Notes from the visit. The customer is a machining and assembly firm that sells automation equipment from a catalogue to small workshops and labs. It wants a six-axis collaborative robot arm for loading machines and packing beside people, 5,000 a year.

**Work.** The arm carries 12.5 kg at the tool flange and reaches 1300 mm from the shoulder. Base and shoulder turn at 120°/s, the other joints at 180°/s. Base and wrist joints need a full turn either way. The tool should return to a taught point within 0.1 mm, and the arm must read pushes on the tool of up to 80 N. No cable may run along the outside of the arm, where it would snag.

**Fit.** It bolts to the pedestals in the catalogue: top 220 mm across, four M8 bolts on a 170 mm circle. Tools follow ISO 9409-1-50-4-M6 and plug into an 8-pin M8 socket with 24 V, 1 A. The existing control box sends 48 V DC and a serial pair through one 8.5 mm cable; plan for 350 W in normal work. A bought two-finger gripper comes with the arm, for parts up to 40 mm wide and 2 kg.

**Handling and safety.** Two people lift it onto the pedestal, so at most 40 kg with the gripper. Coolant splashes and dust call for IP54. If power fails, the arm must stop and hold its load. ISO 10218-1 applies. One fitter with hand tools should exchange a failed joint on site within an hour.

**Money and shop.** Works cost should stay under 9,000 euros. The firm has no heat-treatment furnace, and its lathes take nothing longer than about 300 mm.

# The design

**What 12.5 kg at 1300 mm asks**

I set 612.7 mm from shoulder to elbow and 571.55 mm from elbow to the first wrist axis. The last axis then lies 119.85 mm further, so the reach is 1304 mm. The worst load comes with the wrist tilted, when the tool face stands √(119.85² + 116.55²) = 167 mm beyond the first wrist axis. The payload alone then asks 12.5 × 9.81 × 1.351 = 166 N m at the shoulder and 12.5 × 9.81 × 0.739 = 91 N m at the elbow. With the arm's own weight I estimate 290 and 136 N m, to be confirmed by weighing. The first wrist axis sees 12.5 × 9.81 × 0.167 = 20.5 N m plus a little of its own.

The base lifts nothing but must swing the load. The payload counts 12.5 × 1.36² = 23 kg m², and I guess 35 kg m² with the arm.

**One joint in three sizes**

Motors in the foot with belts or shafts would keep the arm light, but a failed axis would then mean stripping the arm, and the buyer allows an hour. I put motor, gear, brake, encoders and drive board into each joint and make the joint a module.

One size for all six would be simplest. A joint fit for the shoulder weighs about 7.4 kg by my estimate and a wrist joint about 2 kg. Three large ones at 1.2 m would add 3 × 5.4 × 9.81 × 1.2 = 190 N m to a shoulder that already carries 290. Six different sizes would spoil the cost. So there are three: 150 mm across for base and shoulder, 116 for the elbow, 90 for the wrist. The second wrist joint only gets a longer port, 65.15 mm instead of 49.85.

The gear must have almost no play. A planetary gear with 3 arc minutes gives 1304 × 3/3438 = 1.1 mm at the tool, ten times the target. I take 101:1 strain wave gears, each with a crossed roller bearing that carries the link. They are bought to our drawing, so that the smallest is 84 mm across and fits the wrist.

| Joint | Needed, N m | Rated / peak, N m | Brake slips from, N m |
|---|---|---|---|
| Base | swing only | 137 / 330 | 410 |
| Shoulder | 290 | 137 / 330 | 410 |
| Elbow | 136 | 67 / 150 | 185 |
| Wrist | about 25 | 40 / 56 | 72 |

At 75% gear efficiency the shoulder motor gives 290 / 101 / 0.75 = 3.8 N m of its 4.4 N m peak. At the base, 330 / 35 = 9 rad/s² reaches full speed in about a quarter of a second. Shoulder and elbow work above their rated torque when stretched out with full load. Larger gears and motors in both would cure that, at the price of mass and money. Until the buyer decides, I let the controller lower acceleration and limit the time.

The brake acts on the fast shaft, where torque is small. A four-armed steel star is squeezed between friction linings, and a spring drops a pin between its arms when current fails. At the shoulder it passes 2 × 0.35 × 300 N × 19.35 mm = 4.1 N m, or 410 N m at the joint. The star can turn up to 90° before it meets the pin. That is under 0.9° at the joint, but about 20 mm at full reach.

Each output has a 20-bit absolute encoder: 2π × 1304 / 2²⁰ = 0.008 mm a step. A second encoder reads the motor, and two processors on each board compare them. Either can drop the brake.

**Arms side by side**

A forked elbow would keep both arm tubes in one plane, but they would collide early when folding. I set the forearm 137 mm beside the upper arm. With tubes of 110 and 85 mm that leaves 137 − 55 − 42.5 = 39.5 mm between them, and the elbow folds to 165° each way.

The tubes are extruded 6061-T6 with 4 mm walls. Stress is no issue: at the sized end, where 3.5 mm remain, 290 N m give 290,000 / 30,200 = 9.6 MPa. Stiffness chooses the diameter, since an upper tube of the forearm's 85 mm would bend 2.2 times as much. Cast arms would need a long core and a mould for each length. Tubes are cut from stock, and turned ends are bonded in. The upper tube is 417 mm long and the forearm tube 399, too long for the lathes, so their ends are bored on a machining centre.

Housings, foot and bend are cast in A356 with sand cores, heat-treated outside, then machined. Milling 10,000 large housings a year from solid would waste most of the metal, and pressure die casting can't form the undercut space round the motor barrel. The housings' walls are 4, 3.5 and 3 mm in the three sizes.

**Ten seams that open and seal**

A ring of bolts at each seam would need access all round and a wider flange. Instead, 16 radial teeth carry the torque, one of them wider as a key, and a two-part vee clamp with two screws pulls the flanges together. On the large size each M5 screw pulls 5.5 kN. With 30° faces and friction of 0.1 that makes π × 5.5 / tan 35.7° = 24 kN. Peak torque pushes the teeth apart with 330 / 0.0585 / tan 30° = 9.8 kN, and a 330 N m bending moment lifts one edge like 2 × 330 / 0.0585 = 11.3 kN. Together they stay below the clamp's pull. Braking does not: if current fails in motion, base and shoulder brakes each pass 410 to 530 N m, and the foot's seam then needs up to 530 / 0.0585 × (1 / tan 30° + 2) = 34 kN. The large clamps must be made to pull harder before release, and the smaller sizes need the same sum.

A rubber band covers each clamp. At the six turning seams it also presses an acetal ring on the housing's turned face. Lip seals keep grease in the gear, and moulded PC-ABS caps close on foam gaskets.

**Wires through the turns**

Slip rings would turn without end, but the brief asks for one turn, and six sets cost money and wear. Loose PTFE wires run through hollow shafts instead, inside a plastic liner that keeps them off the fast shaft. The shortest free run through a joint is 127 mm. One full turn shortens its 1.7 mm radius bundle by 127/2 × (2π × 1.7/127)² = 0.45 mm, which the slack takes.

Sensing force in every joint would need six torque sensors. The cost aim decides for one bought six-axis sensor behind the tool face, good for 100 N and 15 N m. With 10 N m it would read sideways pushes at the gripper's fingertips, 154 mm in front of it, only up to 65 N. A touch elsewhere on the arm then shows only in the motor currents. Contact forces along the arm must be measured, and its speed beside people set by them.

**Putting it together**

Each joint is built and run in on the bench: gear and shaft from the output side, rotor, rear plate, brake and board from the cap side. Then the arm grows from the foot. Teeth engage, the clamp closes, the band goes over it, and the wires are tied and plugged in. The caps follow, then the foot's cover and the gripper. Exchanging a joint means taking off the caps over its wires, cutting their ties, unplugging them and opening the joint's two couplings, with four clamp screws. The arm beyond would then fall, so two adjustable stands with padded forks and straps must come with it. They aren't in the model yet. Each must carry all that lies beyond the base joint, about 25 kg, and be strapped on before the first clamp opens.

**Against the brief**

- Reach: met, 1304 mm.
- Payload of 12.5 kg: at the flange, for short times and with gentle acceleration, met by estimate, with 290 of 330 N m at the shoulder and 136 of 150 N m at the elbow. Weighing must confirm both, or the gears must grow. Missed for continuous work stretched out, where shoulder and elbow exceed their rated torque. Whether that needs the larger gears and motors is a question to the buyer. A load far in front of the flange must be lighter.
- Speed: gears and motors are laid out for 120 and 180°/s. Missed when lifting full load at full stretch: the supply's short peak of 13 A gives 48 × 13 × 0.75 / 290 = 1.6 rad/s, about 90°/s. Full speed takes 290 × 2.09 / 0.75 / 48 = 17 A for the shoulder alone, before motor losses: may the buyer's control box be changed to give more than that? The bus plugs and the base board's 8 A fuse must then be checked too. Lowering is capped too, because of the brake.
- Full turns at base and wrist: met in the joints, 360° each way. With the wrist folded back beside the forearm, the gripper meets the forearm before a full turn; the buyer must say whether his work needs that pose. Only software stops a joint, so a fault could overtwist the wires. A trailing hard stop that still allows the full turns has to be added.
- Return within 0.1 mm: to be tested.
- Pushes of 80 N: met out to the gripper's fingertips, where a sideways push gives 80 × 0.154 = 12.3 N m of the sensor's 15 N m. With a longer tool, 80 N can be read up to 15 / 80 = 0.187 m in front of the sensor.
- No cable along the arm: met. Outside are only the gripper's short lead and the supply cable at the foot.
- Pedestal: met. The foot is 190 mm across with four 8.5 mm holes on 170, and the cable gland reaches 104.5 mm from the centre.
- Tool face, M8 socket with 24 V and 1 A: met, with four M6 on 50 mm, a 63 mm spigot and a tool board that makes 24 V, 1 A.
- 48 V, serial pair, 8.5 mm cable: met. 350 W is 7.3 A; the average over a real cycle is to be tested.
- Gripper: met. It opens 50 mm, so 40 mm parts fit, and holds about 3 kg, not the arm's full payload. At a friction of 0.15 its 130 N carry 2 × 0.15 × 130 = 39 N, twice the weight of a 2 kg part; wet parts swung fast are to be tested.
- Mass: met, 33.3 kg plus 0.89 kg of gripper, or 34.2 of 40 kg.
- IP54: to be tested. Coolant resistance isn't shown: its oil swells the caps' EPDM gaskets, which need an oil-proof foam, and PC-ABS can crack in it, so the caps must be proved in the buyer's coolant.
- Stop and hold: holding is met on slip torque at every joint, after the small drop above. Without a brake the gripper could drop its part, so its motor is ordered with one that closes when current fails. Stopping from full speed is missed: with full load sinking at full stretch, the shoulder brake slows it by only (410 − 290) / 35 = 3.4 rad/s², which takes about 37° from 120°/s. The tool then sinks almost 0.9 m and can crush someone, so both processors cap this speed at shoulder and elbow. Even 60°/s would leave 9°, or 0.2 m, which can still trap someone; measured stops must set the cap's value.
- ISO 10218-1: to be assessed and tested.
- Exchange within an hour: to be tested, setting up the stands included. On the large boards both bus plugs are of one series, told apart only by coloured labels, so a fitter can put one into the wrong socket. One of the two must become a plug that doesn't fit the other's socket.
- 9,000 euros: not costed; prices for gears, motors, sensor and castings must be obtained and summed. Three joint sizes, stock tubes and a single force sensor serve it.

**A sinking arm beside people**

How fast a loaded arm may sink and how hard it touches someone must still be measured, and both hold up its release. So do the buyer's answers on larger gears, larger motors and the control box; until they come, the model below keeps the smaller gears and motors, the bus plugs and the 8 A fuse.

design.py (build123d, millimetres) builds the pieces and their assembly, and ends with product, the parts list, where each made piece names the folder of its shop programs. Part 1 of 3:

FILE: design.py
"""Six-axis collaborative arm, 1300 reach, 12.5 kg payload: six joint modules in three sizes, clamped to a foot, two tubes, a bend and a tool flange."""

from dataclasses import dataclass, replace
from functools import cache
from math import cos, pi, radians, sin, sqrt, tan

from build123d import *


# ---------------------------------------------------------------- axes
SHOULDER_HEIGHT = 180.7
UPPER_ARM = 612.7
FOREARM = 571.55
WRIST_SIDEWAYS = 174.15  # axis 1 to axis 5
WRIST_DROP = 119.85  # axis 4 to axis 6
TOOL_REACH = 116.55  # axis 5 to the tool face
POSE = (-36.5, -33.5, 69, -47, 52, -20)  # degrees from the upright home position
TURN_LIMIT = 360
ELBOW_LIMIT = 165  # the elbow module and its wires take 360 each way like the others; this is as far as the arm folds before wrist meets shoulder
RATIO = 101  # fixed flexspline of 200 teeth, output ring of 202

# ---------------------------------------------------------------- common to all joints
CAP_TAPER = 8
RIM_SLOPE, TOP_SLOPE = 18, 5  # housing rim and cap top, both high at the port side
GASKET, GASKET_SQUEEZE = 3, 1  # self-adhesive closed-cell EPDM sponge
GASKET_REBATE, GASKET_LIP = 0.8, 1  # its seat in the cap's bead
BEAD_HEIGHT, BEAD_PROUD = 3, 1.5  # round the cap's edge
MOUTH_CHAMFER = 0.6  # the bright edge beside each seam band
CAP_WALL, CAP_RECESS, CAP_RECESS_R = 2.2, 6.5, 3.3
CAP_SCREW_LENGTHS = (16, 30, 35, 45)
CAP_PILLAR_R, CAP_BOSS_R, CAP_BOSS_LENGTH, CAP_THREAD = 2.8, 3.2, 15, 10
CAP_SPOT, CAP_SPOT_STOCK = 7, 0.8  # the bosses are spot-faced
PORT_WALL, NECK_FILLET = 1.75, 1  # under the coupling, times the housing's wall; both roots of the neck
FLANK = 30  # of the coupling's teeth and of the clamp's vee
TEETH, TOOTH_TIP, KEY_EXTRA = 16, 2, 2.5  # one tooth is wider
KEY_PIN, KEY_HOLE, KEY_HOLE_DEPTH = 2, 2.4, 4.3  # turned wrongly, this pin holds the flanges further apart than the clamp's mouth is wide
SPRING_PIN, SPRING_PIN_SEAT = 8, 4  # ISO 8752: length, and how deep it is driven
DOWEL, DOWEL_LENGTH, DOWEL_PRESS = 3, 8, 0.02  # ISO 2338; they clock output flanges, force sensor and tool face
DOWEL_SLOT = (DOWEL + 0.4, DOWEL + 0.02)  # length and width; it takes a dowel's free end
RING_DOWEL_SEAT, READER_PEG, READER_PEG_Y = 4.5, 1.5, 3.6
LAND_GAP = 0.2  # between the lands, so that the flanks carry
CLAMP_SPLIT, CLAMP_CLEAR = 3, 0.4
CLAMP_WINDOW, CLAMP_WINDOW_R = 3, 4  # outside each screw's head
BAND_DEPTH, SLIDE_RING, SLIDE_LIP = 1.2, 1, 2.8
BAND_GRIP, BAND_BEAD, BAND_SQUEEZE = 0.5, 1.5, 0.4  # the band is so much wider than its room between port and slide ring
SLIDE_RIM, SLIDE_GRIP, SLIDE_LIP_HEIGHT = 0.4, 0.2, 1.3  # the slide ring ends so far inside the housing's skin, under the band's edge
LEAD_IN = 0.5
SLIP, PRESS, RUN = 0.04, 0.04, 0.1  # on the diameter: pilots and bonded seats, pressed seats, running gaps
GEAR_SCREWS, FLANGE_SCREWS = 12, 16  # their friction holds twice the peak torque, more than the brake passes
GEAR_FACE = 1  # the output ring's face lies so far inside the housing
SKIN_FILLET = 0.8  # at both ends of the flexspline's diaphragm
ROLLERS, SLOTS, POLES, STAR_ARMS = 36, 18, 16, 4
TOOTH_SHOE, SLOT_OPENING = 2.5, 1.5  # from the magnets to the winding, and between the shoes of two stator teeth
BEARING_WIDTH, SEAL_WIDTH, SEAL_PRESS = 7, 4, 0.1
SEAL_CONE, SEAL_CONE_LENGTH = 1, 2.2  # the shaft's nose, which opens the front seal's lip
RETAINER, RETAINER_FACE, RETAINER_GAP = 0.65, 1.2, 4  # flat wire rings that fix the rear bearing
RETAINER_GROOVE, RETAINER_DEPTH, RETAINER_END = 0.7, 0.5, 1.5  # their grooves; the plate's hub ends so far past the bearing
WAVE_SPRING, BRAKE_SPRING, PRELOAD = 1, 1.5, 0.2
PLATE, PLATE_SPIGOT, PLATE_LIP, PLATE_SHOULDER = 4, 2, 1.5, 1.2  # rear bearing plate
STAR, SHIM, LINING = 2, 1, 0.5  # brake star, drive washers and their linings
STAR_ROOT, STAR_TIP, STAR_CLEAR = 8, 4, 0.5  # widths of an arm, and its gap to the pin's guide
PIN_Z, PIN_R, PIN_LENGTH, PIN_COLLAR, PIN_STROKE, PIN_SPRING = 4.3, 4, 7, 0.7, 3, 3.5  # brake pin, lifted, above the bearing plate
SOLENOID_R, SOLENOID_LENGTH, SOLENOID_NOSE, NOSE_THREAD, NOSE_PITCH, PLUNGER_R, POLE_Z = 6.5, 25, 4, 10, 1, 2.5, 32
SOLENOID_FEET, SOLENOID_FOOT = ((4, 12), (4, -12)), 6.5  # the guide's screws from the brake pin, and its foot's height
GUIDE_FOOT, GUIDE_PEGS, GUIDE_PEG, GUIDE_PEG_LENGTH = (8, 31), ((4, 6.5), (4, -6.5)), 4, 2.5
SPRING_Z = PIN_Z + PIN_LENGTH + PIN_COLLAR
NOSE_Z = SPRING_Z + PIN_SPRING
GUIDE_TOP, GUIDE_STEP = NOSE_Z + SOLENOID_NOSE, PIN_Z + PIN_LENGTH - PIN_STROKE
SOLENOID_TOP = GUIDE_TOP + SOLENOID_LENGTH
DISC_SCREW, DISC_SCREW_LENGTH = 2, 6  # holds the motor encoder's disc
HOOP_WIRE, HOOP_HOLE, HOOP_SPAN, HOOP_BEND, HOOP_LEG = 1.3, 1.5, 32, 1.6, 3  # soldered into the board; the bus is tied to it, in the middle of the liner
HOOP_BAR, HOOP_TIE, HOOP_TOP, HOOP_ASIDE, HOOP_AT = 3.5, 8.5, 13, 2, -45
MOUNT_WIDTH, MOUNT_FOOT, MOUNT_FACE, MOUNT_TIE = 7, 2.5, 6.5, 10  # cable tie mount
TIE_HOLE, TIE_HOLE_Y = 3, 2.8
O_RING, O_GROOVE, O_DEPTH = 1.5, 2, 1.15
STANDOFF, POST_BOSS_R, POST_THREAD, BOARD = 18, 3.6, 7, 1.6
HUB_END, LINER_COLLAR, LINER_BARB = -10.5, 1.5, 0.3  # the liner snaps into the output flange's hub
BUSH_WALL, BUSH_FLANGE, BUSH_BARB = 1, 0.8, 0.4  # clip bearing in the drive board, in which the liner's top turns
LARGE_MOTOR_SOCKET, SOCKET_PEGS, SOCKET_PEG = (21, 32), ((-8, -2.3), (8, -2.3)), 3  # Mega-Fit header
BRAKE_AT, PHASES_AT, ENCODER_AT, READER_AT = 90, 22, -30, 180  # degrees from the port
BARREL_WALL, PHASE_NOTCH, ENCODER_HOLE = 3.2, 10, 3.4

# d: pitch, clearance hole, head diameter, key, counterbore (ISO 4762)
METRIC = {2: (0.4, 2.4, 3.8, 1.5, 4.3), 2.5: (0.45, 2.9, 4.5, 2, 5), 3: (0.5, 3.4, 5.5, 2.5, 6), 4: (0.7, 4.5, 7, 3, 7.5), 5: (0.8, 5.5, 8.5, 4, 9), 6: (1, 6.6, 10, 5, 11)}


@dataclass(frozen=True)
class Joint:
    """One size of joint module. Its pieces share a frame: z runs from the housing's output face toward the cap, x toward the side port."""

    name: str
    r: float  # housing
    wall: float
    out: float  # output face to the port's axis
    port: float  # joint axis to the port's face
    band: float  # gap between two housings, which clamp and band fill
    rim: float  # middle of the slanted rim, above the port's axis
    top: float  # middle of the cap, above the port's axis
    cap_edge: float
    cap_crown: float
    cap_screws: tuple  # degrees from the port
    ridge_r: float  # coupling
    ridge: float  # half the vee's width at the ridge
    neck_r: float
    bore_r: float
    tooth: float
    screw: float  # thread of gear, flange and clamp screws
    clamp_screw_r: float
    clamp_seat: float
    seat_fillet: float  # round the screw head's seat; no radius cutter reaches past the large ring, whose seats stay as drilled
    clamp_torque: float  # N m, for 5.5, 3.5 and 2 kN: the coupling stays shut under peak torque and peak moment together
    lengths: tuple  # gear, flange and clamp screws
    pitch_r: float  # strain wave unit
    race_r: float  # 2.5 of steel or more lie between the raceway and both the teeth and the holes
    skin: float  # the flexspline's wall and diaphragm
    gear_r: float
    gear_screw_r: float
    flange_screw_r: float
    pilot_r: float
    roller: float
    gear_front: float
    gear_wall: float  # back of the output ring's front wall
    wave: float  # width of the wave generator
    gear_back: float
    web: float
    journal_r: float  # hollow shaft
    shaft_bore_r: float
    brake_seat_r: float
    shim_r: float
    circlip: float  # DIN 471
    groove_r: float
    brake_force: float  # N; the joints slip at 410 to 530, 185 to 240 and 72 to 93 N m: over their peak, under the gears' momentary limit
    front_seal_r: float
    liner_r: float
    liner_wall: float
    stator_r: float  # motor
    gap_r: float
    stack: float
    overhang: float  # of the windings
    pin_r: float  # where the brake pin stands
    gear_size: int
    rated: float  # N m at the joint
    peak: float
    speed: float  # degrees a second
    bus_amps: float  # passed on to the joints further out
    fuse: float  # slow, in that line; under what the thinnest wire and the smallest plug behind it bear

    clamp_r = property(lambda s: s.r - BAND_DEPTH)
    clamp_width = property(lambda s: s.band - 2 * SLIDE_RING - 0.4)
    cap_screw_r = property(lambda s: s.r - s.wall - 3)
    bearing_r = property(lambda s: s.journal_r + 6)
    wave_seat_r = property(lambda s: s.journal_r + 1)
    rotor_seat_r = property(lambda s: s.journal_r + 1.5)
    land_r = property(lambda s: s.journal_r + 2.5)
    rear_seal_r = property(lambda s: s.land_r + 3.5)
    main_seal_r = property(lambda s: s.race_r + 3)
    o_ring_r = property(lambda s: s.race_r + 2.25)
    flange_ring_r = property(lambda s: s.pilot_r + 2.25)
    channel_r = property(lambda s: s.flange_screw_r - METRIC[s.screw][2] / 2 - 1.25)
    race_z = property(lambda s: (s.gear_front + SEAL_WIDTH + s.hat_z - 1) / 2)
    encoder_seat_r = property(lambda s: s.race_r - 1)
    flat = property(lambda s: s.brake_seat_r - 0.4 * (s.brake_seat_r - s.shaft_bore_r))  # axis to the two flats of the brake seat
    reader_r = property(lambda s: s.brake_seat_r + 4.5)
    disc_r = property(lambda s: s.reader_r + 2.5)
    post_r = property(lambda s: s.stator_r + 3.5)
    board_r = property(lambda s: s.post_r + 3.8)
    head_seat = property(lambda s: GEAR_FACE - s.screw - 0.5)
    front_bearing = property(lambda s: s.gear_wall + 0.5 - BEARING_WIDTH)
    spring_seat = property(lambda s: s.front_bearing - WAVE_SPRING)
    front_seal = property(lambda s: s.spring_seat - SEAL_WIDTH)
    hub_r = property(lambda s: s.journal_r + 3)
    wave_z = property(lambda s: s.gear_wall + 1.5)
    hat_z = property(lambda s: s.gear_back - s.screw)
    web_z = property(lambda s: s.gear_back + s.web)
    stack_z = property(lambda s: s.web_z + 1 + s.overhang)
    plate_z = property(lambda s: s.stack_z + s.stack + s.overhang + 0.5 + PLATE_SPIGOT)
    plate_top = property(lambda s: s.plate_z + PLATE)
    lip_z = property(lambda s: s.plate_top - PLATE_LIP)
    rear_bearing = property(lambda s: s.lip_z - BEARING_WIDTH)
    brake_z = property(lambda s: s.plate_top + 0.3)
    star_z = property(lambda s: s.brake_z + SHIM + LINING)
    circlip_z = property(lambda s: s.star_z + STAR + LINING + 2 * SHIM + BRAKE_SPRING)
    disc_z = property(lambda s: s.circlip_z + s.circlip + 0.5)
    disc_screw_z = property(lambda s: (s.disc_z + s.shaft_end) / 2 + 0.2)
    board_z = property(lambda s: s.plate_top + STANDOFF)
    shaft_end = property(lambda s: s.board_z - 5)

    def rim_z(self, x):
        return self.out + self.rim + x * tan(radians(RIM_SLOPE))

    def cap_seat(self, x):
        return self.out + self.top - self.cap_crown + x * tan(radians(TOP_SLOPE)) - CAP_RECESS

    def boss_top(self, x):
        return self.rim_z(x) - 1.5


LARGE = Joint(
    "Large", r=75, wall=4, out=81, port=81, band=14, rim=56, top=88, cap_edge=4, cap_crown=2, cap_screws=(30, 90, 150, 210, 270, 330),
    ridge_r=63, ridge=3, neck_r=59.5, bore_r=54, tooth=2, screw=5, clamp_screw_r=68, clamp_seat=10, seat_fillet=0, clamp_torque=5.5, lengths=(40, 12, 20),
    pitch_r=40.5, race_r=52, skin=0.3, gear_r=70.5, gear_screw_r=64.5, flange_screw_r=45, pilot_r=30, roller=8, gear_front=7, gear_wall=10, wave=12, gear_back=38, web=10,
    journal_r=17.5, shaft_bore_r=13.5, brake_seat_r=16, shim_r=22.5, circlip=1.5, groove_r=15.15, brake_force=300, front_seal_r=21, liner_r=12.5, liner_wall=1.5,
    stator_r=50, gap_r=31, stack=32, overhang=7, pin_r=32, gear_size=32, rated=137, peak=330, speed=120, bus_amps=6, fuse=8,
)
ELBOW = Joint(
    "Elbow", r=58, wall=3.5, out=62.5, port=62.5, band=12, rim=44, top=68, cap_edge=4, cap_crown=1.5, cap_screws=(45, 135, 225, 315),
    ridge_r=48, ridge=2.5, neck_r=45, bore_r=40.5, tooth=1.6, screw=4, clamp_screw_r=52.3, clamp_seat=7, seat_fillet=0.3, clamp_torque=2.8, lengths=(30, 10, 16),
    pitch_r=32, race_r=40, skin=0.2, gear_r=54, gear_screw_r=49.5, flange_screw_r=34, pilot_r=23, roller=6, gear_front=6, gear_wall=8, wave=10, gear_back=30, web=7,
    journal_r=12.5, shaft_bore_r=9, brake_seat_r=11, shim_r=15, circlip=1.2, groove_r=10.5, brake_force=200, front_seal_r=16, liner_r=8, liner_wall=1,
    stator_r=38, gap_r=23.5, stack=22, overhang=5, pin_r=26, gear_size=25, rated=67, peak=150, speed=180, bus_amps=3, fuse=5,
)
WRIST = Joint(
    "Wrist", r=45, wall=3, out=59, port=WRIST_DROP - 59 - 11, band=11, rim=34.5, top=56, cap_edge=5, cap_crown=1.2, cap_screws=(60, 180, 300),
    ridge_r=36.5, ridge=2.3, neck_r=34, bore_r=30, tooth=1.4, screw=3, clamp_screw_r=40, clamp_seat=6, seat_fillet=0.3, clamp_torque=1.2, lengths=(25, 8, 12),
    pitch_r=25.5, race_r=31, skin=0.15, gear_r=42, gear_screw_r=38.5, flange_screw_r=24.5, pilot_r=19, roller=4, gear_front=5, gear_wall=7, wave=8, gear_back=25, web=6,
    journal_r=10, shaft_bore_r=8, brake_seat_r=9.5, shim_r=13, circlip=1.2, groove_r=9, brake_force=90, front_seal_r=14, liner_r=7, liner_wall=1,
    stator_r=28, gap_r=18.5, stack=18, overhang=4, pin_r=24, gear_size=20, rated=40, peak=56, speed=180, bus_amps=2, fuse=3,
)
FOREARM_SIDEWAYS = LARGE.port + LARGE.band + LARGE.out - (ELBOW.out + ELBOW.band + ELBOW.port)
WRIST_LONG = replace(WRIST, port=WRIST_SIDEWAYS - FOREARM_SIDEWAYS - WRIST.out - WRIST.band)  # wrist 2: the same module with a longer port

# ---------------------------------------------------------------- foot
FOOT_R, FOOT_SKIRT, FOOT_WALL = 95, 8, 7
FOOT_HEIGHT = SHOULDER_HEIGHT - LARGE.out - LARGE.band
BOLT_CIRCLE_R, BOLT_HOLE, BOLT_SEAT = 85, 8.5, 21  # four M8 on 170
RECESS_R, RECESS_FLARE, RECESS_FILLET, RECESS_BLEND = 8, 58, 1.5, 1.2
RECESS_WALL, FOOT_FILLET = 8, 2.5  # a pad inside backs each recess
FOOT_PIN, FOOT_PIN_DEPTH, FOOT_SLOT = 8, 9, 2  # locating hole and slot
FOOT_MOUTH_R, FOOT_RING, EARTH_THREAD = 66, 14, 6  # opening underneath
COVER_R, COVER, COVER_RECESS, COVER_SCREW_R, COVER_PLAY = 78, 1.5, 5, 73, 0.3
COVER_SEAL_R, COVER_THREAD = 68.25, 5.5
GLAND, GLAND_Z, GLAND_FACE, GLAND_SPOT, GLAND_LENGTH, CABLE = 16, 30, 84.5, 28, 8, 8.5  # at the back; the spot face is 1 deep or more all round

# ---------------------------------------------------------------- tubes
UPPER_R, UPPER_WALL = 55, 4
FORE_R, FORE_WALL = 42.5, 4
SPIGOT, SPIGOT_WALL, BOND = 35, 3, 0.1
SEAT, SEAT_WALL = SPIGOT + 1, 3.5  # each end of a tube is sized to that wall
TUBE_PIN, TUBE_PINS = 1.5, (0, 110, -110)  # in the tube's end face: they clock the teeth, centre the glue line and earth the tube
LEDGE, LEDGE_WIDTH, LEDGE_FILLET = 4, 8, 2  # just inside each tube end's mouth; it carries a cable tie mount


@dataclass(frozen=True)
class TubeEnd:
    """The toothed piece bonded into a tube: a collar as wide as the joint, then a flare down to the tube."""

    joint: Joint
    tube_r: float
    tube_wall: float
    collar: float
    flare: float
    blend: float

    shoulder = property(lambda e: e.joint.band / 2)
    tube_z = property(lambda e: e.shoulder + e.collar + e.flare + 4)
    bore_r = property(lambda e: e.tube_r - e.tube_wall - SPIGOT_WALL)
    throat_r = property(lambda e: min(e.bore_r, e.joint.bore_r))
    ledge_r = property(lambda e: e.throat_r - LEDGE_WIDTH)
    ledge_z = property(lambda e: e.tube_z - LEDGE)
    mount = property(lambda e: Pos(LEDGE_WIDTH / 2 - e.throat_r, 0, e.ledge_z) * FLIP)


UPPER_ROOT = TubeEnd(LARGE, UPPER_R, UPPER_WALL, collar=4, flare=6, blend=4)
UPPER_TIP = TubeEnd(ELBOW, UPPER_R, UPPER_WALL, collar=3, flare=5, blend=6)
FORE_ROOT = TubeEnd(ELBOW, FORE_R, FORE_WALL, collar=13, flare=8, blend=6)
FORE_TIP = TubeEnd(WRIST, FORE_R, FORE_WALL, collar=3, flare=5, blend=6)
UPPER_TUBE = UPPER_ARM - sum(e.joint.port + e.joint.band / 2 + e.tube_z for e in (UPPER_ROOT, UPPER_TIP))
FORE_TUBE = FOREARM - sum(e.joint.port + e.joint.band / 2 + e.tube_z for e in (FORE_ROOT, FORE_TIP))
UPPER_TURN, FORE_TURN = 0, 180  # from the root's key tooth to the tip's

# ---------------------------------------------------------------- tool flange: z from its back face toward the tool
TOOL_FACE = TOOL_REACH - WRIST.out - WRIST.band
TOOL_BODY, TOOL_GAP = 34, 0.5  # the face floats on the force sensor
TOOL_SEAL_R, TOOL_SEAL, TOOL_GLAND, TOOL_SKIRT = 43, 2, 1.4, 2  # a soft foam cord shuts that gap
BULKHEAD_Z, BULKHEAD, BULKHEAD_HOLE_R = 20, 4, 6
SENSOR_R, SENSOR_PLATE, SENSOR_THREAD, SENSOR_OUTER_R, SENSOR_INNER_R = 30, 4, 7, 25, 19  # body and screw circles
TOOL_BOARD_R, TOOL_POST_R, TOOL_STANDOFF = 28, 24, 5
SENSOR_DOWEL_AT, SENSOR_DOWEL_SEAT, FACE_DOWEL_DEPTH = 22.5, 3.5, 5.5
TOOL_BOARD_HOLE_R, TOOL_TIE = 4.5, -8  # the bus is tied to the board in front of its plug
SOCKET, SOCKET_Z, SOCKET_FACE, SOCKET_FLAT, SOCKET_TAIL, SOCKET_AT = 8, 10, 42.5, 12, 5.5, -45  # M8 tool port, on a flat with bevelled ends
# ISO 9409-1-50-4-M6
ISO_SPIGOT_R, ISO_SPIGOT, ISO_RECESS_R, ISO_RECESS, ISO_CIRCLE_R, ISO_PIN = 31.5, 6.5, 15.75, 6.2, 25, 6
ISO_THREAD, ISO_DRILLED = 8.5, 10.2

# ---------------------------------------------------------------- gripper: z from the tool face
GRIP_PLATE_R, GRIP_PLATE = 37, 12
GRIP_SHANK_R, GRIP_SHANK = 12, 12
GRIP_CROSS_SEAT, GRIP_CROSS_END = 29, 3  # two M5 screws pass through the plate's rim and thread into the shank
GRIP_NECK_R, GRIP_BODY_Z, GRIP_BODY_END = 17, 64, 105
GRIP_WIDTH, GRIP_DEPTH = 74, 48
FINGER_END, GRIP_OPENING = 142, 50


# ================================================================ sketches and features that many pieces share
def polar(r, degrees):
    return r * cos(radians(degrees)), r * sin(radians(degrees))


def circle_of(r, count, start=0):
    return [polar(r, start + 360 * k / count) for k in range(count)]


def section(*corners):
    """A half section to revolve about z. A corner is (r, z), (r, z, chamfer) or (r, z, "R", radius)."""
    with BuildSketch() as sketch:
        with BuildLine():
            Polyline(*[c[:2] for c in corners], close=True)
        make_face()
        for r, z, *edge in corners:
            if edge and edge[-1]:
                (fillet if edge[0] == "R" else chamfer)(sketch.vertices().sort_by_distance((r, z))[0], edge[-1])
    return Plane.XZ * sketch.face()


def ring(inner, outer, z, height, edge=0):
    """The half section of a plain ring."""
    broken = (edge,) if edge else ()
    return section((inner, z), (outer, z, *broken), (outer, z + height, *broken), (inner, z + height))


UP = (Align.CENTER, Align.CENTER, Align.MIN)
DOWN = (Align.CENTER, Align.CENTER, Align.MAX)
SIDE = Plane(origin=(0, 0, 0), x_dir=(0, 0, 1), z_dir=(1, 0, 0)).location  # turns z into the port's direction
FLIP = Rot(180, 0, 0)


@cache
def blind_thread(d, depth):
    """A tapped hole along -z, with the drilled hole under it."""
    pitch = METRIC[d][0]
    core, drilled = (d - pitch) / 2, depth + 3 * pitch
    with BuildPart() as hole:
        revolve(section((0, 0), (0, -drilled - 0.6 * core), (core, -drilled), (core, -depth), (d / 2, -depth), (d / 2, 0)))
    return hole.part


@cache
def drilled(d, depth):
    """A blind hole along -z, with the drill's point under it."""
    with BuildPart() as hole:
        revolve(section((0, 0), (0, -depth - 0.3 * d), (d / 2, -depth), (d / 2, 0)))
    return hole.part


def dowel_slot(r, z, angle=0):
    """It lies along the radius, so that the pilot centres and the dowel only clocks."""
    with BuildSketch(Plane.XY.offset(z)) as slot:
        with PolarLocations(r, 1, angle):
            SlotOverall(*DOWEL_SLOT)
    return slot.sketch


def key_pin(s):
    """On the land beside the wide tooth."""
    return polar((s.bore_r + s.neck_r) / 2, 180 / TEETH)


def tube_pins(r, turn=0):
    return [polar(r - SEAT_WALL / 2, turn + angle) for angle in TUBE_PINS]


def mount_screw(s):
    return s.post_r - 0.5, 0


def hoop_place(s):
    return Rot(0, 0, HOOP_AT) * Pos(0, HOOP_ASIDE, s.board_z + BOARD)


def hoop_legs(s):
    return in_plan(hoop_place(s), circle_of(HOOP_SPAN / 2, 2))


def in_plan(place, spots):
    return [tuple((place * Pos(*spot)).position)[:2] for spot in spots]


def gear_screws(s):
    return circle_of(s.gear_screw_r, GEAR_SCREWS, 180 / GEAR_SCREWS)


def flange_screws(s):
    return circle_of(s.flange_screw_r, FLANGE_SCREWS, 180 / FLANGE_SCREWS)


def posts(s):
    return circle_of(s.post_r, 4, 45)


def cap_screws(s):
    return [polar(s.cap_screw_r, a) for a in s.cap_screws]


def solenoid_place(s):
    return Rot(0, 0, BRAKE_AT) * Pos(s.pin_r, 0, s.plate_top)


def solenoid_screws(s):
    return in_plan(solenoid_place(s), SOLENOID_FEET)


def port_place(s):
    """The middle of the coupling at the side port."""
    return Pos(s.port + s.band / 2, 0, s.out) * SIDE


def rim_plane(s, lift=0):
    return Plane(Pos(0, 0, s.rim_z(0) + lift) * Rot(0, -RIM_SLOPE, 0))


# ================================================================ coupling: z = 0 between the two flanges, teeth on the +z one
def vee(s, r):
    """Half the width of the two flanges together at radius r."""
    return s.ridge + (s.ridge_r - r) * tan(radians(FLANK))


def tooth_foot(s, k):
    """Half the width of tooth k on its land."""
    return (TOOTH_TIP + KEY_EXTRA * (k == 0)) / 2 + s.tooth / tan(radians(FLANK))


def pocket_floor(s):
    return LAND_GAP / 2 - s.tooth - TOOTH_TIP / 2 * tan(radians(FLANK))


def wedges(s, bottom):
    """The ring of teeth as radial prisms, from the toothed flange's land down to z = bottom."""
    with BuildPart() as teeth:
        for k in range(TEETH):
            foot = tooth_foot(s, k)
            tip = foot - (LAND_GAP / 2 - bottom) / tan(radians(FLANK))
            with BuildSketch(Plane(Rot(0, 0, 360 * k / TEETH) * Plane.YZ.offset(s.bore_r - 1).location)):
                Polygon((foot, LAND_GAP / 2), (-foot, LAND_GAP / 2), *([(-tip, bottom), (tip, bottom)] if tip > 0.01 else [(0, bottom)]), align=None)
            extrude(amount=s.ridge_r - s.bore_r + 2)
    return teeth.part


@cache
def tooth_ring(s):
    with BuildPart() as teeth:
        add(wedges(s, LAND_GAP / 2 - s.tooth))
        revolve(ring(s.bore_r, s.ridge_r, -s.band, 2 * s.band), mode=Mode.INTERSECT)
    return teeth.part


@cache
def pocket_flange(s):
    """The vee flange with pockets that stands on every port."""
    face, foot = -s.band / 2, s.neck_r + 2 * NECK_FILLET
    with BuildPart() as flange:
        revolve(section(
            (s.bore_r, face - 1), (foot, face - 1), (foot, face), (s.neck_r, face, "R", NECK_FILLET), (s.neck_r, -vee(s, s.neck_r), "R", NECK_FILLET),
            (s.ridge_r, -s.ridge), (s.ridge_r, -LAND_GAP / 2), (s.bore_r, -LAND_GAP / 2),
        ))
        add(wedges(s, pocket_floor(s)), mode=Mode.SUBTRACT)
        with Locations((*key_pin(s), -LAND_GAP / 2)):
            add(drilled(KEY_HOLE, KEY_HOLE_DEPTH), mode=Mode.SUBTRACT)
    return flange.part


def clamp_thread(s):
    return s.lengths[2] - s.clamp_seat - CLAMP_SPLIT / 2 + 1.5


def clamp_window(s):
    """The middle of the window's round end, which runs out at the edge of the head's seat."""
    x, y = polar(CLAMP_WINDOW_R, 55)
    return s.clamp_screw_r + METRIC[s.screw][2] / 2 + x, s.clamp_seat + y


def make_clamp(s, tapped):
    """Half a vee clamp. Both screws lie in one half and thread into the other; at their torque the cheeks beside the heads carry about 200 MPa."""
    half, bore, groove = s.clamp_width / 2, s.neck_r + CLAMP_CLEAR, s.ridge_r + CLAMP_CLEAR
    _, clear, _, _, counterbore = METRIC[s.screw]
    head_room = turned(section((0, 0), (counterbore / 2, 0, "R", s.seat_fillet), (counterbore / 2, s.r), (0, s.r)))
    with BuildPart() as clamp:
        revolve(section((bore, -half), (s.clamp_r, -half), (s.clamp_r, half), (bore, half), (bore, vee(s, bore)), (groove, vee(s, groove)), (groove, -vee(s, groove)), (bore, -vee(s, bore))))
        split(bisect_by=Plane.ZX.offset(CLAMP_SPLIT / 2))
        with Locations(*[Pos(x, CLAMP_SPLIT / 2, 0) * Rot(90, 0, 0) for x in (s.clamp_screw_r, -s.clamp_screw_r)]):
            if tapped:
                add(blind_thread(s.screw, clamp_thread(s)), mode=Mode.SUBTRACT)
            else:
                Hole(clear / 2)
        if not tapped:
            with Locations(*[Pos(x, s.clamp_seat, 0) * Rot(-90, 0, turn) for x, turn in ((s.clamp_screw_r, 0), (-s.clamp_screw_r, 180))]):
                add(head_room, mode=Mode.SUBTRACT)
            with BuildSketch():  # takes off the thin skin outside each head, and leaves the cheeks their full depth
                x, y = clamp_window(s)
                for side in (1, -1):
                    SlotCenterPoint((side * x, y + s.screw), (side * x, y), 2 * CLAMP_WINDOW_R)
            extrude(amount=CLAMP_WINDOW / 2, both=True, mode=Mode.SUBTRACT)
    return clamp.part


def band_inside(s, fixed):
    """A bead is squeezed between the clamp and the port's face; where nothing turns, there is one on each side. At a joint, a ledge bears on the slide ring."""
    inner, bead, half = s.clamp_r - BAND_GRIP, s.clamp_r - BAND_BEAD, s.band / 2
    low = [(bead, -half), (bead, BAND_BEAD - half), (inner, BAND_BEAD - half)]
    ledge, edge = half - SLIDE_RING + BAND_SQUEEZE, s.r - SLIDE_RIM - SLIDE_GRIP
    return low + ([(r, -z) for r, z in low[::-1]] if fixed else [(inner, ledge), (edge, ledge), (edge, half - RUN)])


def make_band(s, fixed):
    """50 Shore A, stretched over the clamp. At a joint it is squeezed edgewise, and presses the slide ring on the housing with 60 to 75 N."""
    inside, outer = band_inside(s, fixed), s.r + 0.4
    with BuildPart() as band:
        revolve(section(*inside, (outer, inside[-1][1], "R", 0.6), (outer, inside[0][1], "R", 0.6)))
    return band.part


def slide_ring_section(s):
    """A face seal: it turns with the band and rubs on the housing's turned face. Behind that, its lip makes a labyrinth in the housing's mouth."""
    bore, lip, rim = s.gear_r - SLIDE_LIP, s.gear_r - 0.4, s.r - SLIDE_RIM
    return [(bore, -SLIDE_RING), (rim, -SLIDE_RING), (rim, 0), (lip, 0), (lip, SLIDE_LIP_HEIGHT, 0.3), (bore, SLIDE_LIP_HEIGHT)]


def make_slide_ring(s):
    with BuildPart() as slide:
        revolve(section(*slide_ring_section(s)))
    return slide.part


# ================================================================ housing and cap
def port_blend(s, inset):
    """The side port, flowing from its round face into the barrel."""
    r, above, below = s.r - inset, 3, min(s.out - s.r - 1, 8)

    def point(turn, t):
        around, y, z = pi / 2 * cos(turn), r * cos(turn), s.out + r * sin(turn)
        mouth, knee = Vector(s.port - PORT_WALL * inset, y, z), Vector(r * (0.64 + 0.36 * sin(turn) ** 2), y, z)
        root = Vector((r - 0.2) * cos(around), (r - 0.2) * sin(around), z + (above + below) / 2 * sin(turn) + (above - below) / 2 * sin(turn) ** 2)
        return mouth * (1 - t) ** 2 + knee * 2 * t * (1 - t) + root * t**2

    turns = [2 * pi * k / 48 - pi / 2 for k in range(48)]
    rows = [[point(turn, t / 4) for turn in turns] for t in range(5)] + [[Vector(-5, r / 2 * cos(turn), s.out + r / 2 * sin(turn)) for turn in turns]]
    wires = [Wire(Edge.make_spline(row, periodic=True, parameters=list(range(49)))) for row in rows]
    return Solid(Shell([Face(wires[0]), *Shell.make_loft(wires[:5]).faces(), *Shell.make_loft(wires[4:], ruled=True).faces(), Face(wires[5])]))


@cache
def tee(s, inset=0):
    """Barrel and port as one body, so far inside the housing's skin; it runs on past the rim."""
    with BuildPart() as body:
        Cylinder(s.r - inset, s.rim_z(s.r) + 10, rotation=(0, 0, 180), align=UP)
        add(port_blend(s, inset))
    return body.part


def housing_room(s, stock=0):
    """The cored space round the motor barrel and inside the port, less the barrel and the screw bosses."""
    with BuildPart() as bosses:
        for angle, (x, _) in zip(s.cap_screws, cap_screws(s)):
            with BuildSketch(Plane(Pos(0, 0, s.boss_top(x) - CAP_BOSS_LENGTH) * Rot(0, 0, angle))):
                SlotCenterPoint((s.cap_screw_r + 10, 0), (s.cap_screw_r, 0), 2 * CAP_BOSS_R)
            extrude(amount=CAP_BOSS_LENGTH + CAP_SPOT_STOCK)
    with BuildPart() as room:
        add(tee(s, s.wall))
        with Locations(port_place(s) * Pos(0, 0, -s.band / 2 - s.wall - 1)):
            Cylinder(s.bore_r + 0.5, s.wall, align=DOWN)
        floor, barrel, top = s.out - s.bore_r - 1, s.stator_r + BARREL_WALL, s.plate_z + stock
        revolve(section((0, -1), (2 * s.r, -1), (2 * s.r, floor), (s.r - 0.5, floor), (s.r - 0.5, s.web_z), (barrel, s.web_z, "R", 2), (barrel, top), (s.stator_r - 1.5, top), (s.stator_r - 1.5, s.gear_back + 6), (0, s.gear_back + 6)), mode=Mode.SUBTRACT)
        with BuildSketch() as ribs:
            with PolarLocations(s.post_r + POST_BOSS_R * sqrt(2), 4, 45):
                Polygon((0, 0), polar(12, 135), polar(12, -135), align=None)
            fillet(ribs.vertices().sort_by_distance((0, 0))[-4:], POST_BOSS_R)
        extrude(amount=top, mode=Mode.SUBTRACT)
        add(bosses.part, mode=Mode.SUBTRACT)
        with Locations(Rot(0, 0, PHASES_AT) * Pos(s.stator_r, 0, s.stack_z + s.stack - 2)):
            Box(8, PHASE_NOTCH, 20, align=UP)  # way out for the motor leads
    return room.part


def gear_seat(s):
    """The housing's bores from the output face inward: gear, then the motor's lip seal against a lip."""
    return [(s.gear_r + LEAD_IN, 0), (s.gear_r, LEAD_IN), (s.gear_r, s.gear_back), (s.rear_seal_r, s.gear_back, LEAD_IN), (s.rear_seal_r, s.gear_back + SEAL_WIDTH), (s.land_r + 1.5, s.gear_back + SEAL_WIDTH), (s.land_r + 1.5, s.gear_back + 7)]


def make_housing(s):
    with BuildPart() as housing:
        add(tee(s))
        split(bisect_by=rim_plane(s), keep=Keep.BOTTOM)
        add(housing_room(s), mode=Mode.SUBTRACT)
        with Locations(port_place(s)):
            Cylinder(s.bore_r, s.band / 2 + s.wall + 1.4, align=DOWN, mode=Mode.SUBTRACT)
            add(pocket_flange(s))
        revolve(section((0, 0), *gear_seat(s), (0, s.gear_back + 7)), mode=Mode.SUBTRACT)
        revolve(section((s.r - MOUTH_CHAMFER - 1, -1), (s.r + 0.2, -1), (s.r + 0.2, MOUTH_CHAMFER + 0.2)), mode=Mode.SUBTRACT)
        revolve(section((0, s.stack_z), (s.stator_r, s.stack_z), (s.stator_r, s.plate_z - LEAD_IN), (s.stator_r + LEAD_IN, s.plate_z), (0, s.plate_z)), mode=Mode.SUBTRACT)
        with BuildSketch(Plane.XY.offset(s.gear_back)):
            with Locations(*gear_screws(s)):
                Circle(s.screw / 2)
            with Locations(polar(s.gear_screw_r, ENCODER_AT)):
                Circle(ENCODER_HOLE / 2)
        extrude(amount=s.web + 1, mode=Mode.SUBTRACT)
        with Locations(*[(x, y, s.plate_z) for x, y in posts(s)]):
            add(blind_thread(3, POST_THREAD), mode=Mode.SUBTRACT)
        with Locations(*[(x, y, s.boss_top(x)) for x, y in cap_screws(s)]):
            Cylinder(CAP_SPOT / 2, 5, align=UP, mode=Mode.SUBTRACT)
            add(blind_thread(3, CAP_THREAD), mode=Mode.SUBTRACT)
    return housing.part


def oval(plane, r, slope):
    """A circle of radius r about z, as a slanted plane cuts it."""
    with BuildSketch(plane) as sketch:
        Ellipse(r / cos(radians(slope)), r)
    return sketch.sketch.face()


def cap_plane(s, lift=0):
    """The cap's underside: the edge of the lip round the squeezed gasket."""
    return rim_plane(s, (GASKET - GASKET_SQUEEZE - GASKET_REBATE) / cos(radians(RIM_SLOPE)) + lift)


@cache
def cap_dome(s, inset=0):
    """The cap's wedge, so far inside its skin: a leaning cone with a crowned top, cut off by the rim's plane."""
    r, height, taper = s.r + 0.4 - inset, s.top - s.rim - inset, tan(radians(CAP_TAPER))
    edge = (r - (height - s.cap_crown) * taper, height - s.cap_crown)
    lean = Plane(Pos(0, 0, s.rim_z(0)) * Rot(0, -TOP_SLOPE, 0) * Pos(s.r * tan(radians(RIM_SLOPE - TOP_SLOPE)) * taper, 0, 0))
    with BuildPart() as dome:
        with BuildSketch(Plane(lean.origin, lean.x_dir, -lean.y_dir)) as half:
            with BuildLine():
                Polyline((0, height), (0, -s.r / 3), (r + s.r / 3 * taper, -s.r / 3), edge)
                TangentArc((0, height), edge, tangent=(1, 0))
            make_face()
            fillet(half.vertices().sort_by_distance(edge)[0], s.cap_edge - inset)
        revolve(axis=Axis(lean.origin, lean.z_dir))
        split(bisect_by=cap_plane(s))
    return dome.part


def cap_slots(s, r, lift):
    """At each screw, a drafted slot that opens outward and upward from the screw's seat."""
    with BuildPart() as slots:
        for angle, (x, _) in zip(s.cap_screws, cap_screws(s)):
            with BuildSketch(Plane(Pos(0, 0, s.cap_seat(x) + lift) * Rot(0, 0, angle))):
                SlotCenterPoint((s.cap_screw_r + 6, 0), (s.cap_screw_r, 0), 2 * r)
            extrude(amount=CAP_RECESS + 4, taper=-2)
    return slots.part


def cap_pins(s, r, past):
    """At each screw, a drafted pin from the housing's boss up to the screw's seat."""
    with BuildPart() as pins:
        for x, y in cap_screws(s):
            length = s.cap_seat(x) - s.boss_top(x) + past
            with Locations((x, y, s.boss_top(x))):
                Cone(r, r + length * tan(radians(0.6)), length, align=UP)
    return pins.part


def cap_skin(s):
    """The cap as a solid: dome, bead and screw recesses."""
    with BuildPart() as skin:
        add(cap_dome(s))
        loft([oval(cap_plane(s, lift), s.r + proud, RIM_SLOPE) for lift, proud in ((0, BEAD_PROUD), (BEAD_HEIGHT - 0.8, BEAD_PROUD - 0.05), (BEAD_HEIGHT + 1.8, -3.8))], ruled=True)
        add(cap_slots(s, CAP_RECESS_R, 0), mode=Mode.SUBTRACT)
    return skin.part


def cap_room(s):
    """The space under the cap, less the walls of the recesses and the ribs that tie the pillars, and the gasket's rebate."""
    with BuildPart() as room:
        add(cap_dome(s, CAP_WALL))
        add(cap_slots(s, CAP_RECESS_R + 1.6, -CAP_WALL), mode=Mode.SUBTRACT)
        for angle, (x, _) in zip(s.cap_screws, cap_screws(s)):
            with BuildSketch(Plane(Pos(0, 0, s.rim_z(x) + 3) * Rot(0, 0, angle) * Pos(s.cap_screw_r + 6.6, 0))):
                Rectangle(8, 1.4)
            extrude(amount=s.cap_seat(x) - s.rim_z(x) - 4, taper=-0.6, mode=Mode.SUBTRACT)
        seat = s.r + BEAD_PROUD - GASKET_LIP
        loft([oval(cap_plane(s), seat + 0.05, RIM_SLOPE), oval(cap_plane(s, GASKET_REBATE / cos(radians(RIM_SLOPE))), seat, RIM_SLOPE)], ruled=True)
    return room.part


def make_cap(s):
    """Its pillars stand on the housing's bosses, and so set the gasket's squeeze."""
    with BuildPart() as cap:
        add(cap_skin(s))
        add(cap_room(s), mode=Mode.SUBTRACT)
        add(cap_pins(s, CAP_PILLAR_R, -1))
        add(cap_pins(s, METRIC[3][1] / 2, 1), mode=Mode.SUBTRACT)
    return cap.part


def gasket_radii(s):
    return s.r - 2.8, s.r + 0.3


def gasket_place(s):
    return rim_plane(s, (GASKET - GASKET_SQUEEZE) / cos(radians(RIM_SLOPE))).location * Pos(0, 0, -GASKET)


def make_gasket(s):
    inner, outer = gasket_radii(s)
    with BuildPart() as gasket:
        extrude(oval(Plane.XY, outer, RIM_SLOPE), GASKET)
        extrude(oval(Plane.XY, inner, RIM_SLOPE), GASKET, mode=Mode.SUBTRACT)
    return gasket.part


# ================================================================ foot, bend and tubes
FOOT_COUPLING = Pos(0, 0, FOOT_HEIGHT + LARGE.band / 2)
GLAND_PLACE = Pos(0, GLAND_FACE, GLAND_Z) * Rot(-90, 0, 0)
FOOT_BOLTS = circle_of(BOLT_CIRCLE_R, 4, 45)
COVER_SCREWS = circle_of(COVER_SCREW_R, 8, 22.5)
EARTH_PLACE = Pos(LARGE.bore_r + 3, 0, FOOT_HEIGHT - FOOT_WALL) * FLIP


def foot_outside():
    return [(FOOT_R, 0), (FOOT_R - 0.3, FOOT_SKIRT, "R", 10), (LARGE.r, FOOT_HEIGHT)]


def foot_inside():
    """From the coupling down to the ring that carries the cover."""
    inner = BOLT_CIRCLE_R - RECESS_R - 4
    return [(LARGE.r - FOOT_WALL + 1, FOOT_HEIGHT - FOOT_WALL, "R", 4), (inner + 3, FOOT_RING, "R", FOOT_FILLET)]


def foot_recesses():
    """Upright vee grooves over the bolts: in the cone they show as teardrops."""
    apex = BOLT_CIRCLE_R - RECESS_R / sin(radians(RECESS_FLARE))
    with BuildPart() as recesses:
        with BuildSketch(Plane.XY.offset(BOLT_SEAT)) as grooves:
            with PolarLocations(apex, 4, 45):
                Polygon((0, 0), polar(40, -RECESS_FLARE), polar(40, RECESS_FLARE), align=None)
            fillet(grooves.vertices().sort_by_distance((0, 0))[:4], RECESS_R)
        extrude(amount=FOOT_HEIGHT, taper=-1)
        fillet(recesses.edges().group_by(Axis.Z)[0], RECESS_FILLET)
    return recesses.part


def foot_cone(*corners):
    """The foot's turned shape less the four recesses, whose edges are blended."""
    with BuildPart() as cone:
        revolve(section(*corners))
        add(foot_recesses(), mode=Mode.SUBTRACT)
        skin = cone.faces().filter_by(GeomType.CONE).sort_by(SortBy.AREA)[-1]
        fillet([edge for wire in skin.inner_wires() for edge in wire.edges()], RECESS_BLEND)
    return cone.part


def foot_room():
    """The cored space, flattened behind each recess."""
    across = 2 * (BOLT_CIRCLE_R - RECESS_R - RECESS_WALL)
    with BuildPart() as room:
        with Locations((0, 0, FOOT_RING)):
            Box(across, across, FOOT_HEIGHT, rotation=(0, 0, 45), align=UP)
        fillet(room.edges().group_by(Axis.Z)[0], FOOT_FILLET)
        revolve(section((0, FOOT_HEIGHT - FOOT_WALL), *foot_inside(), (0, FOOT_RING)), mode=Mode.INTERSECT)
    return room.part


def make_foot():
    with BuildPart() as foot:
        add(foot_cone((COVER_R, 0), *foot_outside(), (LARGE.bore_r, FOOT_HEIGHT), (LARGE.bore_r, BOLT_SEAT), (FOOT_MOUTH_R, BOLT_SEAT), (FOOT_MOUTH_R, COVER_RECESS), (COVER_R, COVER_RECESS)))
        add(foot_room(), mode=Mode.SUBTRACT)
        with Locations(FOOT_COUPLING):
            add(pocket_flange(LARGE))
        with Locations(*FOOT_BOLTS):
            Cylinder(BOLT_HOLE / 2, BOLT_SEAT, align=UP, mode=Mode.SUBTRACT)
        with BuildSketch():
            with Locations((BOLT_CIRCLE_R, 0)):
                Circle(FOOT_PIN / 2)
            with Locations((-BOLT_CIRCLE_R, 0)):
                SlotCenterToCenter(FOOT_SLOT, FOOT_PIN)
        extrude(amount=FOOT_PIN_DEPTH, mode=Mode.SUBTRACT)
        revolve(ring(COVER_SEAL_R - O_GROOVE / 2, COVER_SEAL_R + O_GROOVE / 2, COVER_RECESS, O_DEPTH), mode=Mode.SUBTRACT)
        with Locations(*on_circle(COVER_SCREWS, COVER_RECESS, FLIP)):
            add(blind_thread(3, COVER_THREAD), mode=Mode.SUBTRACT)
        with Locations(EARTH_PLACE):
            add(blind_thread(3, EARTH_THREAD), mode=Mode.SUBTRACT)
        with Locations(GLAND_PLACE):
            Cylinder(GLAND / 2, 20, align=DOWN, mode=Mode.SUBTRACT)
            Cylinder(GLAND_SPOT / 2, 10, align=UP, mode=Mode.SUBTRACT)
    return foot.part

def make_foot_cover():
    with BuildPart() as cover:
        with BuildSketch():
            Circle(COVER_R - COVER_PLAY)
            with Locations(*COVER_SCREWS):
                Circle(METRIC[3][1] / 2, mode=Mode.SUBTRACT)
        extrude(amount=COVER)
    return cover.part


BEND_PORTS = (Pos(0, 0, ELBOW.port + ELBOW.band / 2), Pos(ELBOW.port + ELBOW.band / 2, 0, 0) * SIDE)


def bend_body(r):
    """A quarter of a ring from the +z port to the +x port; the origin is where the two axes cross."""
    with BuildPart() as body:
        with BuildSketch(Plane.XY.offset(ELBOW.port)):
            Circle(r)
        revolve(axis=Axis((ELBOW.port, 0, ELBOW.port), (0, -1, 0)), revolution_arc=90)
    return body.part


def bend_room():
    end = ELBOW.port - PORT_WALL * ELBOW.wall
    with BuildPart() as room:
        add(bend_body(ELBOW.r - ELBOW.wall - 0.5))
        split(bisect_by=Plane.XY.offset(end), keep=Keep.BOTTOM)
        split(bisect_by=Plane.YZ.offset(end), keep=Keep.BOTTOM)
    return room.part


def make_bend():
    with BuildPart() as bend:
        add(bend_body(ELBOW.r))
        add(bend_room(), mode=Mode.SUBTRACT)
        with Locations(*BEND_PORTS):
            Cylinder(ELBOW.bore_r, ELBOW.band / 2 + PORT_WALL * ELBOW.wall + 1, align=DOWN, mode=Mode.SUBTRACT)
            add(pocket_flange(ELBOW))
    return bend.part


def tube_end_outside(e):
    """From the collar's face to the spigot's tip."""
    s, spigot = e.joint, e.tube_r - SEAT_WALL - BOND
    return [
        (s.r, e.shoulder), (s.r, e.shoulder + e.collar, "R", e.blend), (e.tube_r, e.shoulder + e.collar + e.flare, "R", e.blend), (e.tube_r, e.tube_z),
        (spigot, e.tube_z), (spigot, e.tube_z + SPIGOT, 1),
    ]


def tube_end_inside(e):
    """From the spigot's tip over the ledge to the teeth."""
    mouth = [(e.joint.bore_r, e.shoulder + e.collar - 1)] * (e.joint.bore_r > e.throat_r)
    return [(e.bore_r, e.tube_z + SPIGOT, LEAD_IN), (e.bore_r, e.tube_z, "R", LEDGE_FILLET), (e.ledge_r, e.tube_z, LEAD_IN), (e.ledge_r, e.ledge_z, LEAD_IN), (e.throat_r, e.ledge_z), *mouth]


def make_tube_end(e):
    s = e.joint
    with BuildPart() as end:
        revolve(section(
            (s.bore_r, LAND_GAP / 2), (s.ridge_r, LAND_GAP / 2), (s.ridge_r, s.ridge), (s.neck_r, vee(s, s.neck_r), "R", NECK_FILLET), (s.neck_r, e.shoulder, "R", NECK_FILLET),
            *tube_end_outside(e), *tube_end_inside(e),
        ))
        add(tooth_ring(s))
        with Locations(Pos(*key_pin(s), LAND_GAP / 2) * FLIP):
            add(drilled(KEY_PIN, SPRING_PIN_SEAT), mode=Mode.SUBTRACT)
        with Locations(*on_circle(tube_pins(e.tube_r), e.tube_z)):
            add(drilled(TUBE_PIN, SPRING_PIN_SEAT), mode=Mode.SUBTRACT)
        with Locations(e.mount):
            Cylinder(3 / 2, LEDGE, align=DOWN, mode=Mode.SUBTRACT)
    return end.part


def make_tube(r, wall, length, turn):
    with BuildPart() as seat:
        Cylinder(r - SEAT_WALL, SEAT, align=UP)
        with Locations(*on_circle(tube_pins(r), 0, FLIP)):
            add(drilled(TUBE_PIN, SPRING_PIN - SPRING_PIN_SEAT + 0.5))
    with BuildPart() as tube:
        with BuildSketch():
            Circle(r)
            Circle(r - wall, mode=Mode.SUBTRACT)
        extrude(amount=length)
        with Locations(Location(), Pos(0, 0, length) * Rot(0, 0, turn) * FLIP):
            add(seat.part, mode=Mode.SUBTRACT)
    return tube.part


# ================================================================ tool flange
TOOL_COUPLING = Pos(0, 0, -WRIST.band / 2) * FLIP
SOCKET_PLACE = Rot(0, 0, SOCKET_AT) * Pos(SOCKET_FACE, 0, SOCKET_Z) * SIDE
SENSOR_Z, SENSOR_END = BULKHEAD_Z + BULKHEAD, TOOL_BODY + TOOL_GAP
SENSOR_OUTER, SENSOR_INNER = circle_of(SENSOR_OUTER_R, 4, 45), circle_of(SENSOR_INNER_R, 4)
TOOL_POSTS, TOOL_BOARD_HOLES = circle_of(TOOL_POST_R, 4), circle_of(TOOL_POST_R, 4, SOCKET_AT)
TOOL_BOARD_PLACE = Pos(0, 0, BULKHEAD_Z - TOOL_STANDOFF) * Rot(0, 0, SOCKET_AT) * FLIP
SENSOR_DOWEL = polar(SENSOR_OUTER_R, SENSOR_DOWEL_AT)
TOOL_BOARD_CUTS = [((0, 0), TOOL_BOARD_HOLE_R), *(((TOOL_TIE, y), TIE_HOLE / 2) for y in (TIE_HOLE_Y, -TIE_HOLE_Y))]
ISO_HOLES = circle_of(ISO_CIRCLE_R, 4, 45)


def tool_body_inside():
    """From the coupling to the bulkhead, then the sensor's room."""
    wall, rebate = WRIST.r - 7, TOOL_SEAL_R + TOOL_SEAL / 2
    return [(WRIST.bore_r, 3), (wall, 3), (wall, BULKHEAD_Z - 1), (WRIST.bore_r, BULKHEAD_Z - 1), (WRIST.bore_r, BULKHEAD_Z), (BULKHEAD_HOLE_R, BULKHEAD_Z), (BULKHEAD_HOLE_R, SENSOR_Z), (SENSOR_R, SENSOR_Z), (SENSOR_R, SENSOR_Z + 2, LEAD_IN), (wall + 4, SENSOR_Z + 2), (wall + 4, SENSOR_END - TOOL_GLAND), (rebate, SENSOR_END - TOOL_GLAND), (rebate, TOOL_BODY)]


def make_tool_body():
    with BuildPart() as body:
        revolve(section((WRIST.bore_r, 0), *tool_body_inside(), (WRIST.r, TOOL_BODY), (WRIST.r, 0)))
        with Locations(TOOL_COUPLING):
            add(pocket_flange(WRIST))
        with BuildSketch(Plane.XY.offset(BULKHEAD_Z)):
            with Locations(*SENSOR_OUTER):
                Circle(METRIC[4][1] / 2)
            with Locations(*TOOL_POSTS):
                Circle(1.5)
        extrude(amount=BULKHEAD, mode=Mode.SUBTRACT)
        extrude(dowel_slot(SENSOR_OUTER_R, BULKHEAD_Z, SENSOR_DOWEL_AT), BULKHEAD, mode=Mode.SUBTRACT)
        with Locations(SOCKET_PLACE):
            Cylinder(SOCKET / 2, 8, align=DOWN, mode=Mode.SUBTRACT)
        with BuildSketch(Plane(SOCKET_PLACE * Plane.XZ.location)):
            Polygon((-SOCKET_FLAT / 2, 0), (SOCKET_FLAT / 2, 0), (SOCKET_FLAT / 2 + 3, 3), (-SOCKET_FLAT / 2 - 3, 3), align=None)
        extrude(amount=WRIST.r / 2, both=True, mode=Mode.SUBTRACT)
    return body.part


def tool_skirt():
    """Centres the face on the sensor, and keeps the seal in its rebate."""
    outer, tip = TOOL_SEAL_R - 0.8 * TOOL_SEAL, SENSOR_END - TOOL_SKIRT
    return [(SENSOR_R, SENSOR_END), (SENSOR_R, tip, LEAD_IN), (outer, tip, LEAD_IN), (outer, SENSOR_END)]


def tool_face_section():
    shoulder = TOOL_FACE - ISO_SPIGOT
    return [(0, SENSOR_END), (WRIST.r, SENSOR_END), (WRIST.r, shoulder, 2), (ISO_SPIGOT_R, shoulder), (ISO_SPIGOT_R, TOOL_FACE, 1), (ISO_RECESS_R, TOOL_FACE, 1), (ISO_RECESS_R, TOOL_FACE - ISO_RECESS), (0, TOOL_FACE - ISO_RECESS)]


def make_tool_face():
    """ISO 9409-1-50-4-M6: spigot 63 h8, recess 31.5 H7, pin hole 6 H7."""
    with BuildPart() as face:
        revolve(section(*tool_face_section()))
        revolve(section(*tool_skirt()))
        with Locations(*[(x, y, TOOL_FACE) for x, y in ISO_HOLES]):
            Cylinder(3, ISO_THREAD, align=DOWN, mode=Mode.SUBTRACT)
            Cylinder(2.5, ISO_DRILLED, align=DOWN, mode=Mode.SUBTRACT)
        with Locations((0, -ISO_CIRCLE_R, TOOL_FACE)):
            Cylinder(ISO_PIN / 2, ISO_RECESS, align=DOWN, mode=Mode.SUBTRACT)
        with Locations(*[Pos(x, y, SENSOR_END) * FLIP for x, y in SENSOR_INNER]):
            add(blind_thread(4, SENSOR_THREAD), mode=Mode.SUBTRACT)
        extrude(dowel_slot(SENSOR_OUTER_R, SENSOR_END, SENSOR_DOWEL_AT), FACE_DOWEL_DEPTH, mode=Mode.SUBTRACT)
    return face.part


# ================================================================ gripper, bought
GRIP_CROSS = [Rot(0, 0, angle) * Pos(0, 0, GRIP_PLATE / 2) * SIDE for angle in (0, 90)]


def make_gripper_mount():
    """Mates with ISO 9409-1-50-4-M6."""
    floor = GRIP_PLATE - GRIP_SHANK - 0.5
    with BuildPart() as mount:
        revolve(section((0, -3), (ISO_RECESS_R - SLIP / 2, -3, LEAD_IN), (ISO_RECESS_R - SLIP / 2, 0), (GRIP_PLATE_R, 0), (GRIP_PLATE_R, GRIP_PLATE, "R", 2.5), (GRIP_SHANK_R, GRIP_PLATE, LEAD_IN), (GRIP_SHANK_R, floor), (0, floor)))
        with Locations(*[(x, y, GRIP_PLATE) for x, y in ISO_HOLES]):
            CounterBoreHole(METRIC[6][1] / 2, METRIC[6][4] / 2, 7, GRIP_PLATE)
        with Locations((0, -ISO_CIRCLE_R)):
            Cylinder(ISO_PIN / 2, 6, align=UP, mode=Mode.SUBTRACT)
        with Locations(*[place * Pos(0, 0, GRIP_PLATE_R) for place in GRIP_CROSS]):
            CounterBoreHole(METRIC[5][1] / 2, METRIC[5][4] / 2, GRIP_PLATE_R - GRIP_CROSS_SEAT, GRIP_PLATE_R - GRIP_SHANK_R / 2)
    return mount.part


def make_gripper():
    """Tilt neck and drive body of a parallel gripper; the fingers run along x."""
    with BuildPart() as body:
        with Locations((0, 0, GRIP_PLATE + GRIP_NECK_R + 1)):
            Cylinder(GRIP_NECK_R - 0.5, GRIP_DEPTH + 4, rotation=(90, 0, 0))
        fillet(body.edges().filter_by(GeomType.CIRCLE), 4)
        revolve(section((0, GRIP_PLATE - GRIP_SHANK), (GRIP_SHANK_R - SLIP / 2, GRIP_PLATE - GRIP_SHANK, LEAD_IN), (GRIP_SHANK_R - SLIP / 2, GRIP_PLATE), (GRIP_NECK_R + 2, GRIP_PLATE), (GRIP_NECK_R - 2, GRIP_BODY_Z + 2), (0, GRIP_BODY_Z + 2)))
        with Locations(*[place * Pos(0, 0, GRIP_CROSS_END) for place in GRIP_CROSS]):
            Cylinder(5 / 2, GRIP_SHANK_R, align=UP, mode=Mode.SUBTRACT)
        for z, shrink in ((GRIP_BODY_Z - 6, 0.6), (GRIP_BODY_Z + 6, 0.9), (GRIP_BODY_Z + 22, 1), (GRIP_BODY_END, 0.97)):
            with BuildSketch(Plane.XY.offset(z)):
                RectangleRounded(GRIP_WIDTH * shrink, GRIP_DEPTH * sqrt(shrink), 14 * shrink)
        loft()
        with Locations((0, 0, GRIP_BODY_END)):
            Box(GRIP_WIDTH + 4, 12, 4, align=DOWN, mode=Mode.SUBTRACT)
        with Locations((0, 0, GRIP_BODY_END - 4)):
            Box(GRIP_WIDTH + 4, 20, 5, align=DOWN, mode=Mode.SUBTRACT)
        with Locations(*[(0, y, GRIP_BODY_Z + 22) for y in (-GRIP_DEPTH / 2, GRIP_DEPTH / 2)]):
            Box(42, 4, 3, mode=Mode.SUBTRACT)
        with BuildSketch(*[Plane(Rot(0, 0, angle) * Pos(GRIP_WIDTH / 2 - 2, 0, GRIP_BODY_Z + 20) * SIDE) for angle in (0, 180)]):
            SlotOverall(20, 14)  # sunk side covers
        extrude(amount=4, mode=Mode.SUBTRACT)
    return body.part


def make_finger():
    """Its gripping face is at x = 0; its rack runs in the body's T-slot beside the other finger's."""
    length = FINGER_END - GRIP_BODY_END
    with BuildPart() as finger:
        with BuildSketch(Plane.YZ.offset(11)):
            with Locations((5, -6.5)):
                Rectangle(10 - RUN, 5 - RUN)
        extrude(amount=-GRIP_OPENING / 2 - 16)
        with BuildSketch(Plane.YZ):
            Polygon((0.5, -5), (6 - RUN, -5), (6 - RUN, 1), (RUN - 6, 1), (RUN - 6, -3), (0.5, -3), align=None)
        extrude(amount=11)
        with BuildSketch(Plane.XZ) as side:
            Polygon((0, 0.5), (13, 0.5), (13, 0.4 * length), (8, length), (0, length), align=None)
            fillet(side.vertices().group_by(Axis.Y)[-1], 2.5)
        extrude(amount=10, both=True)
    return finger.part
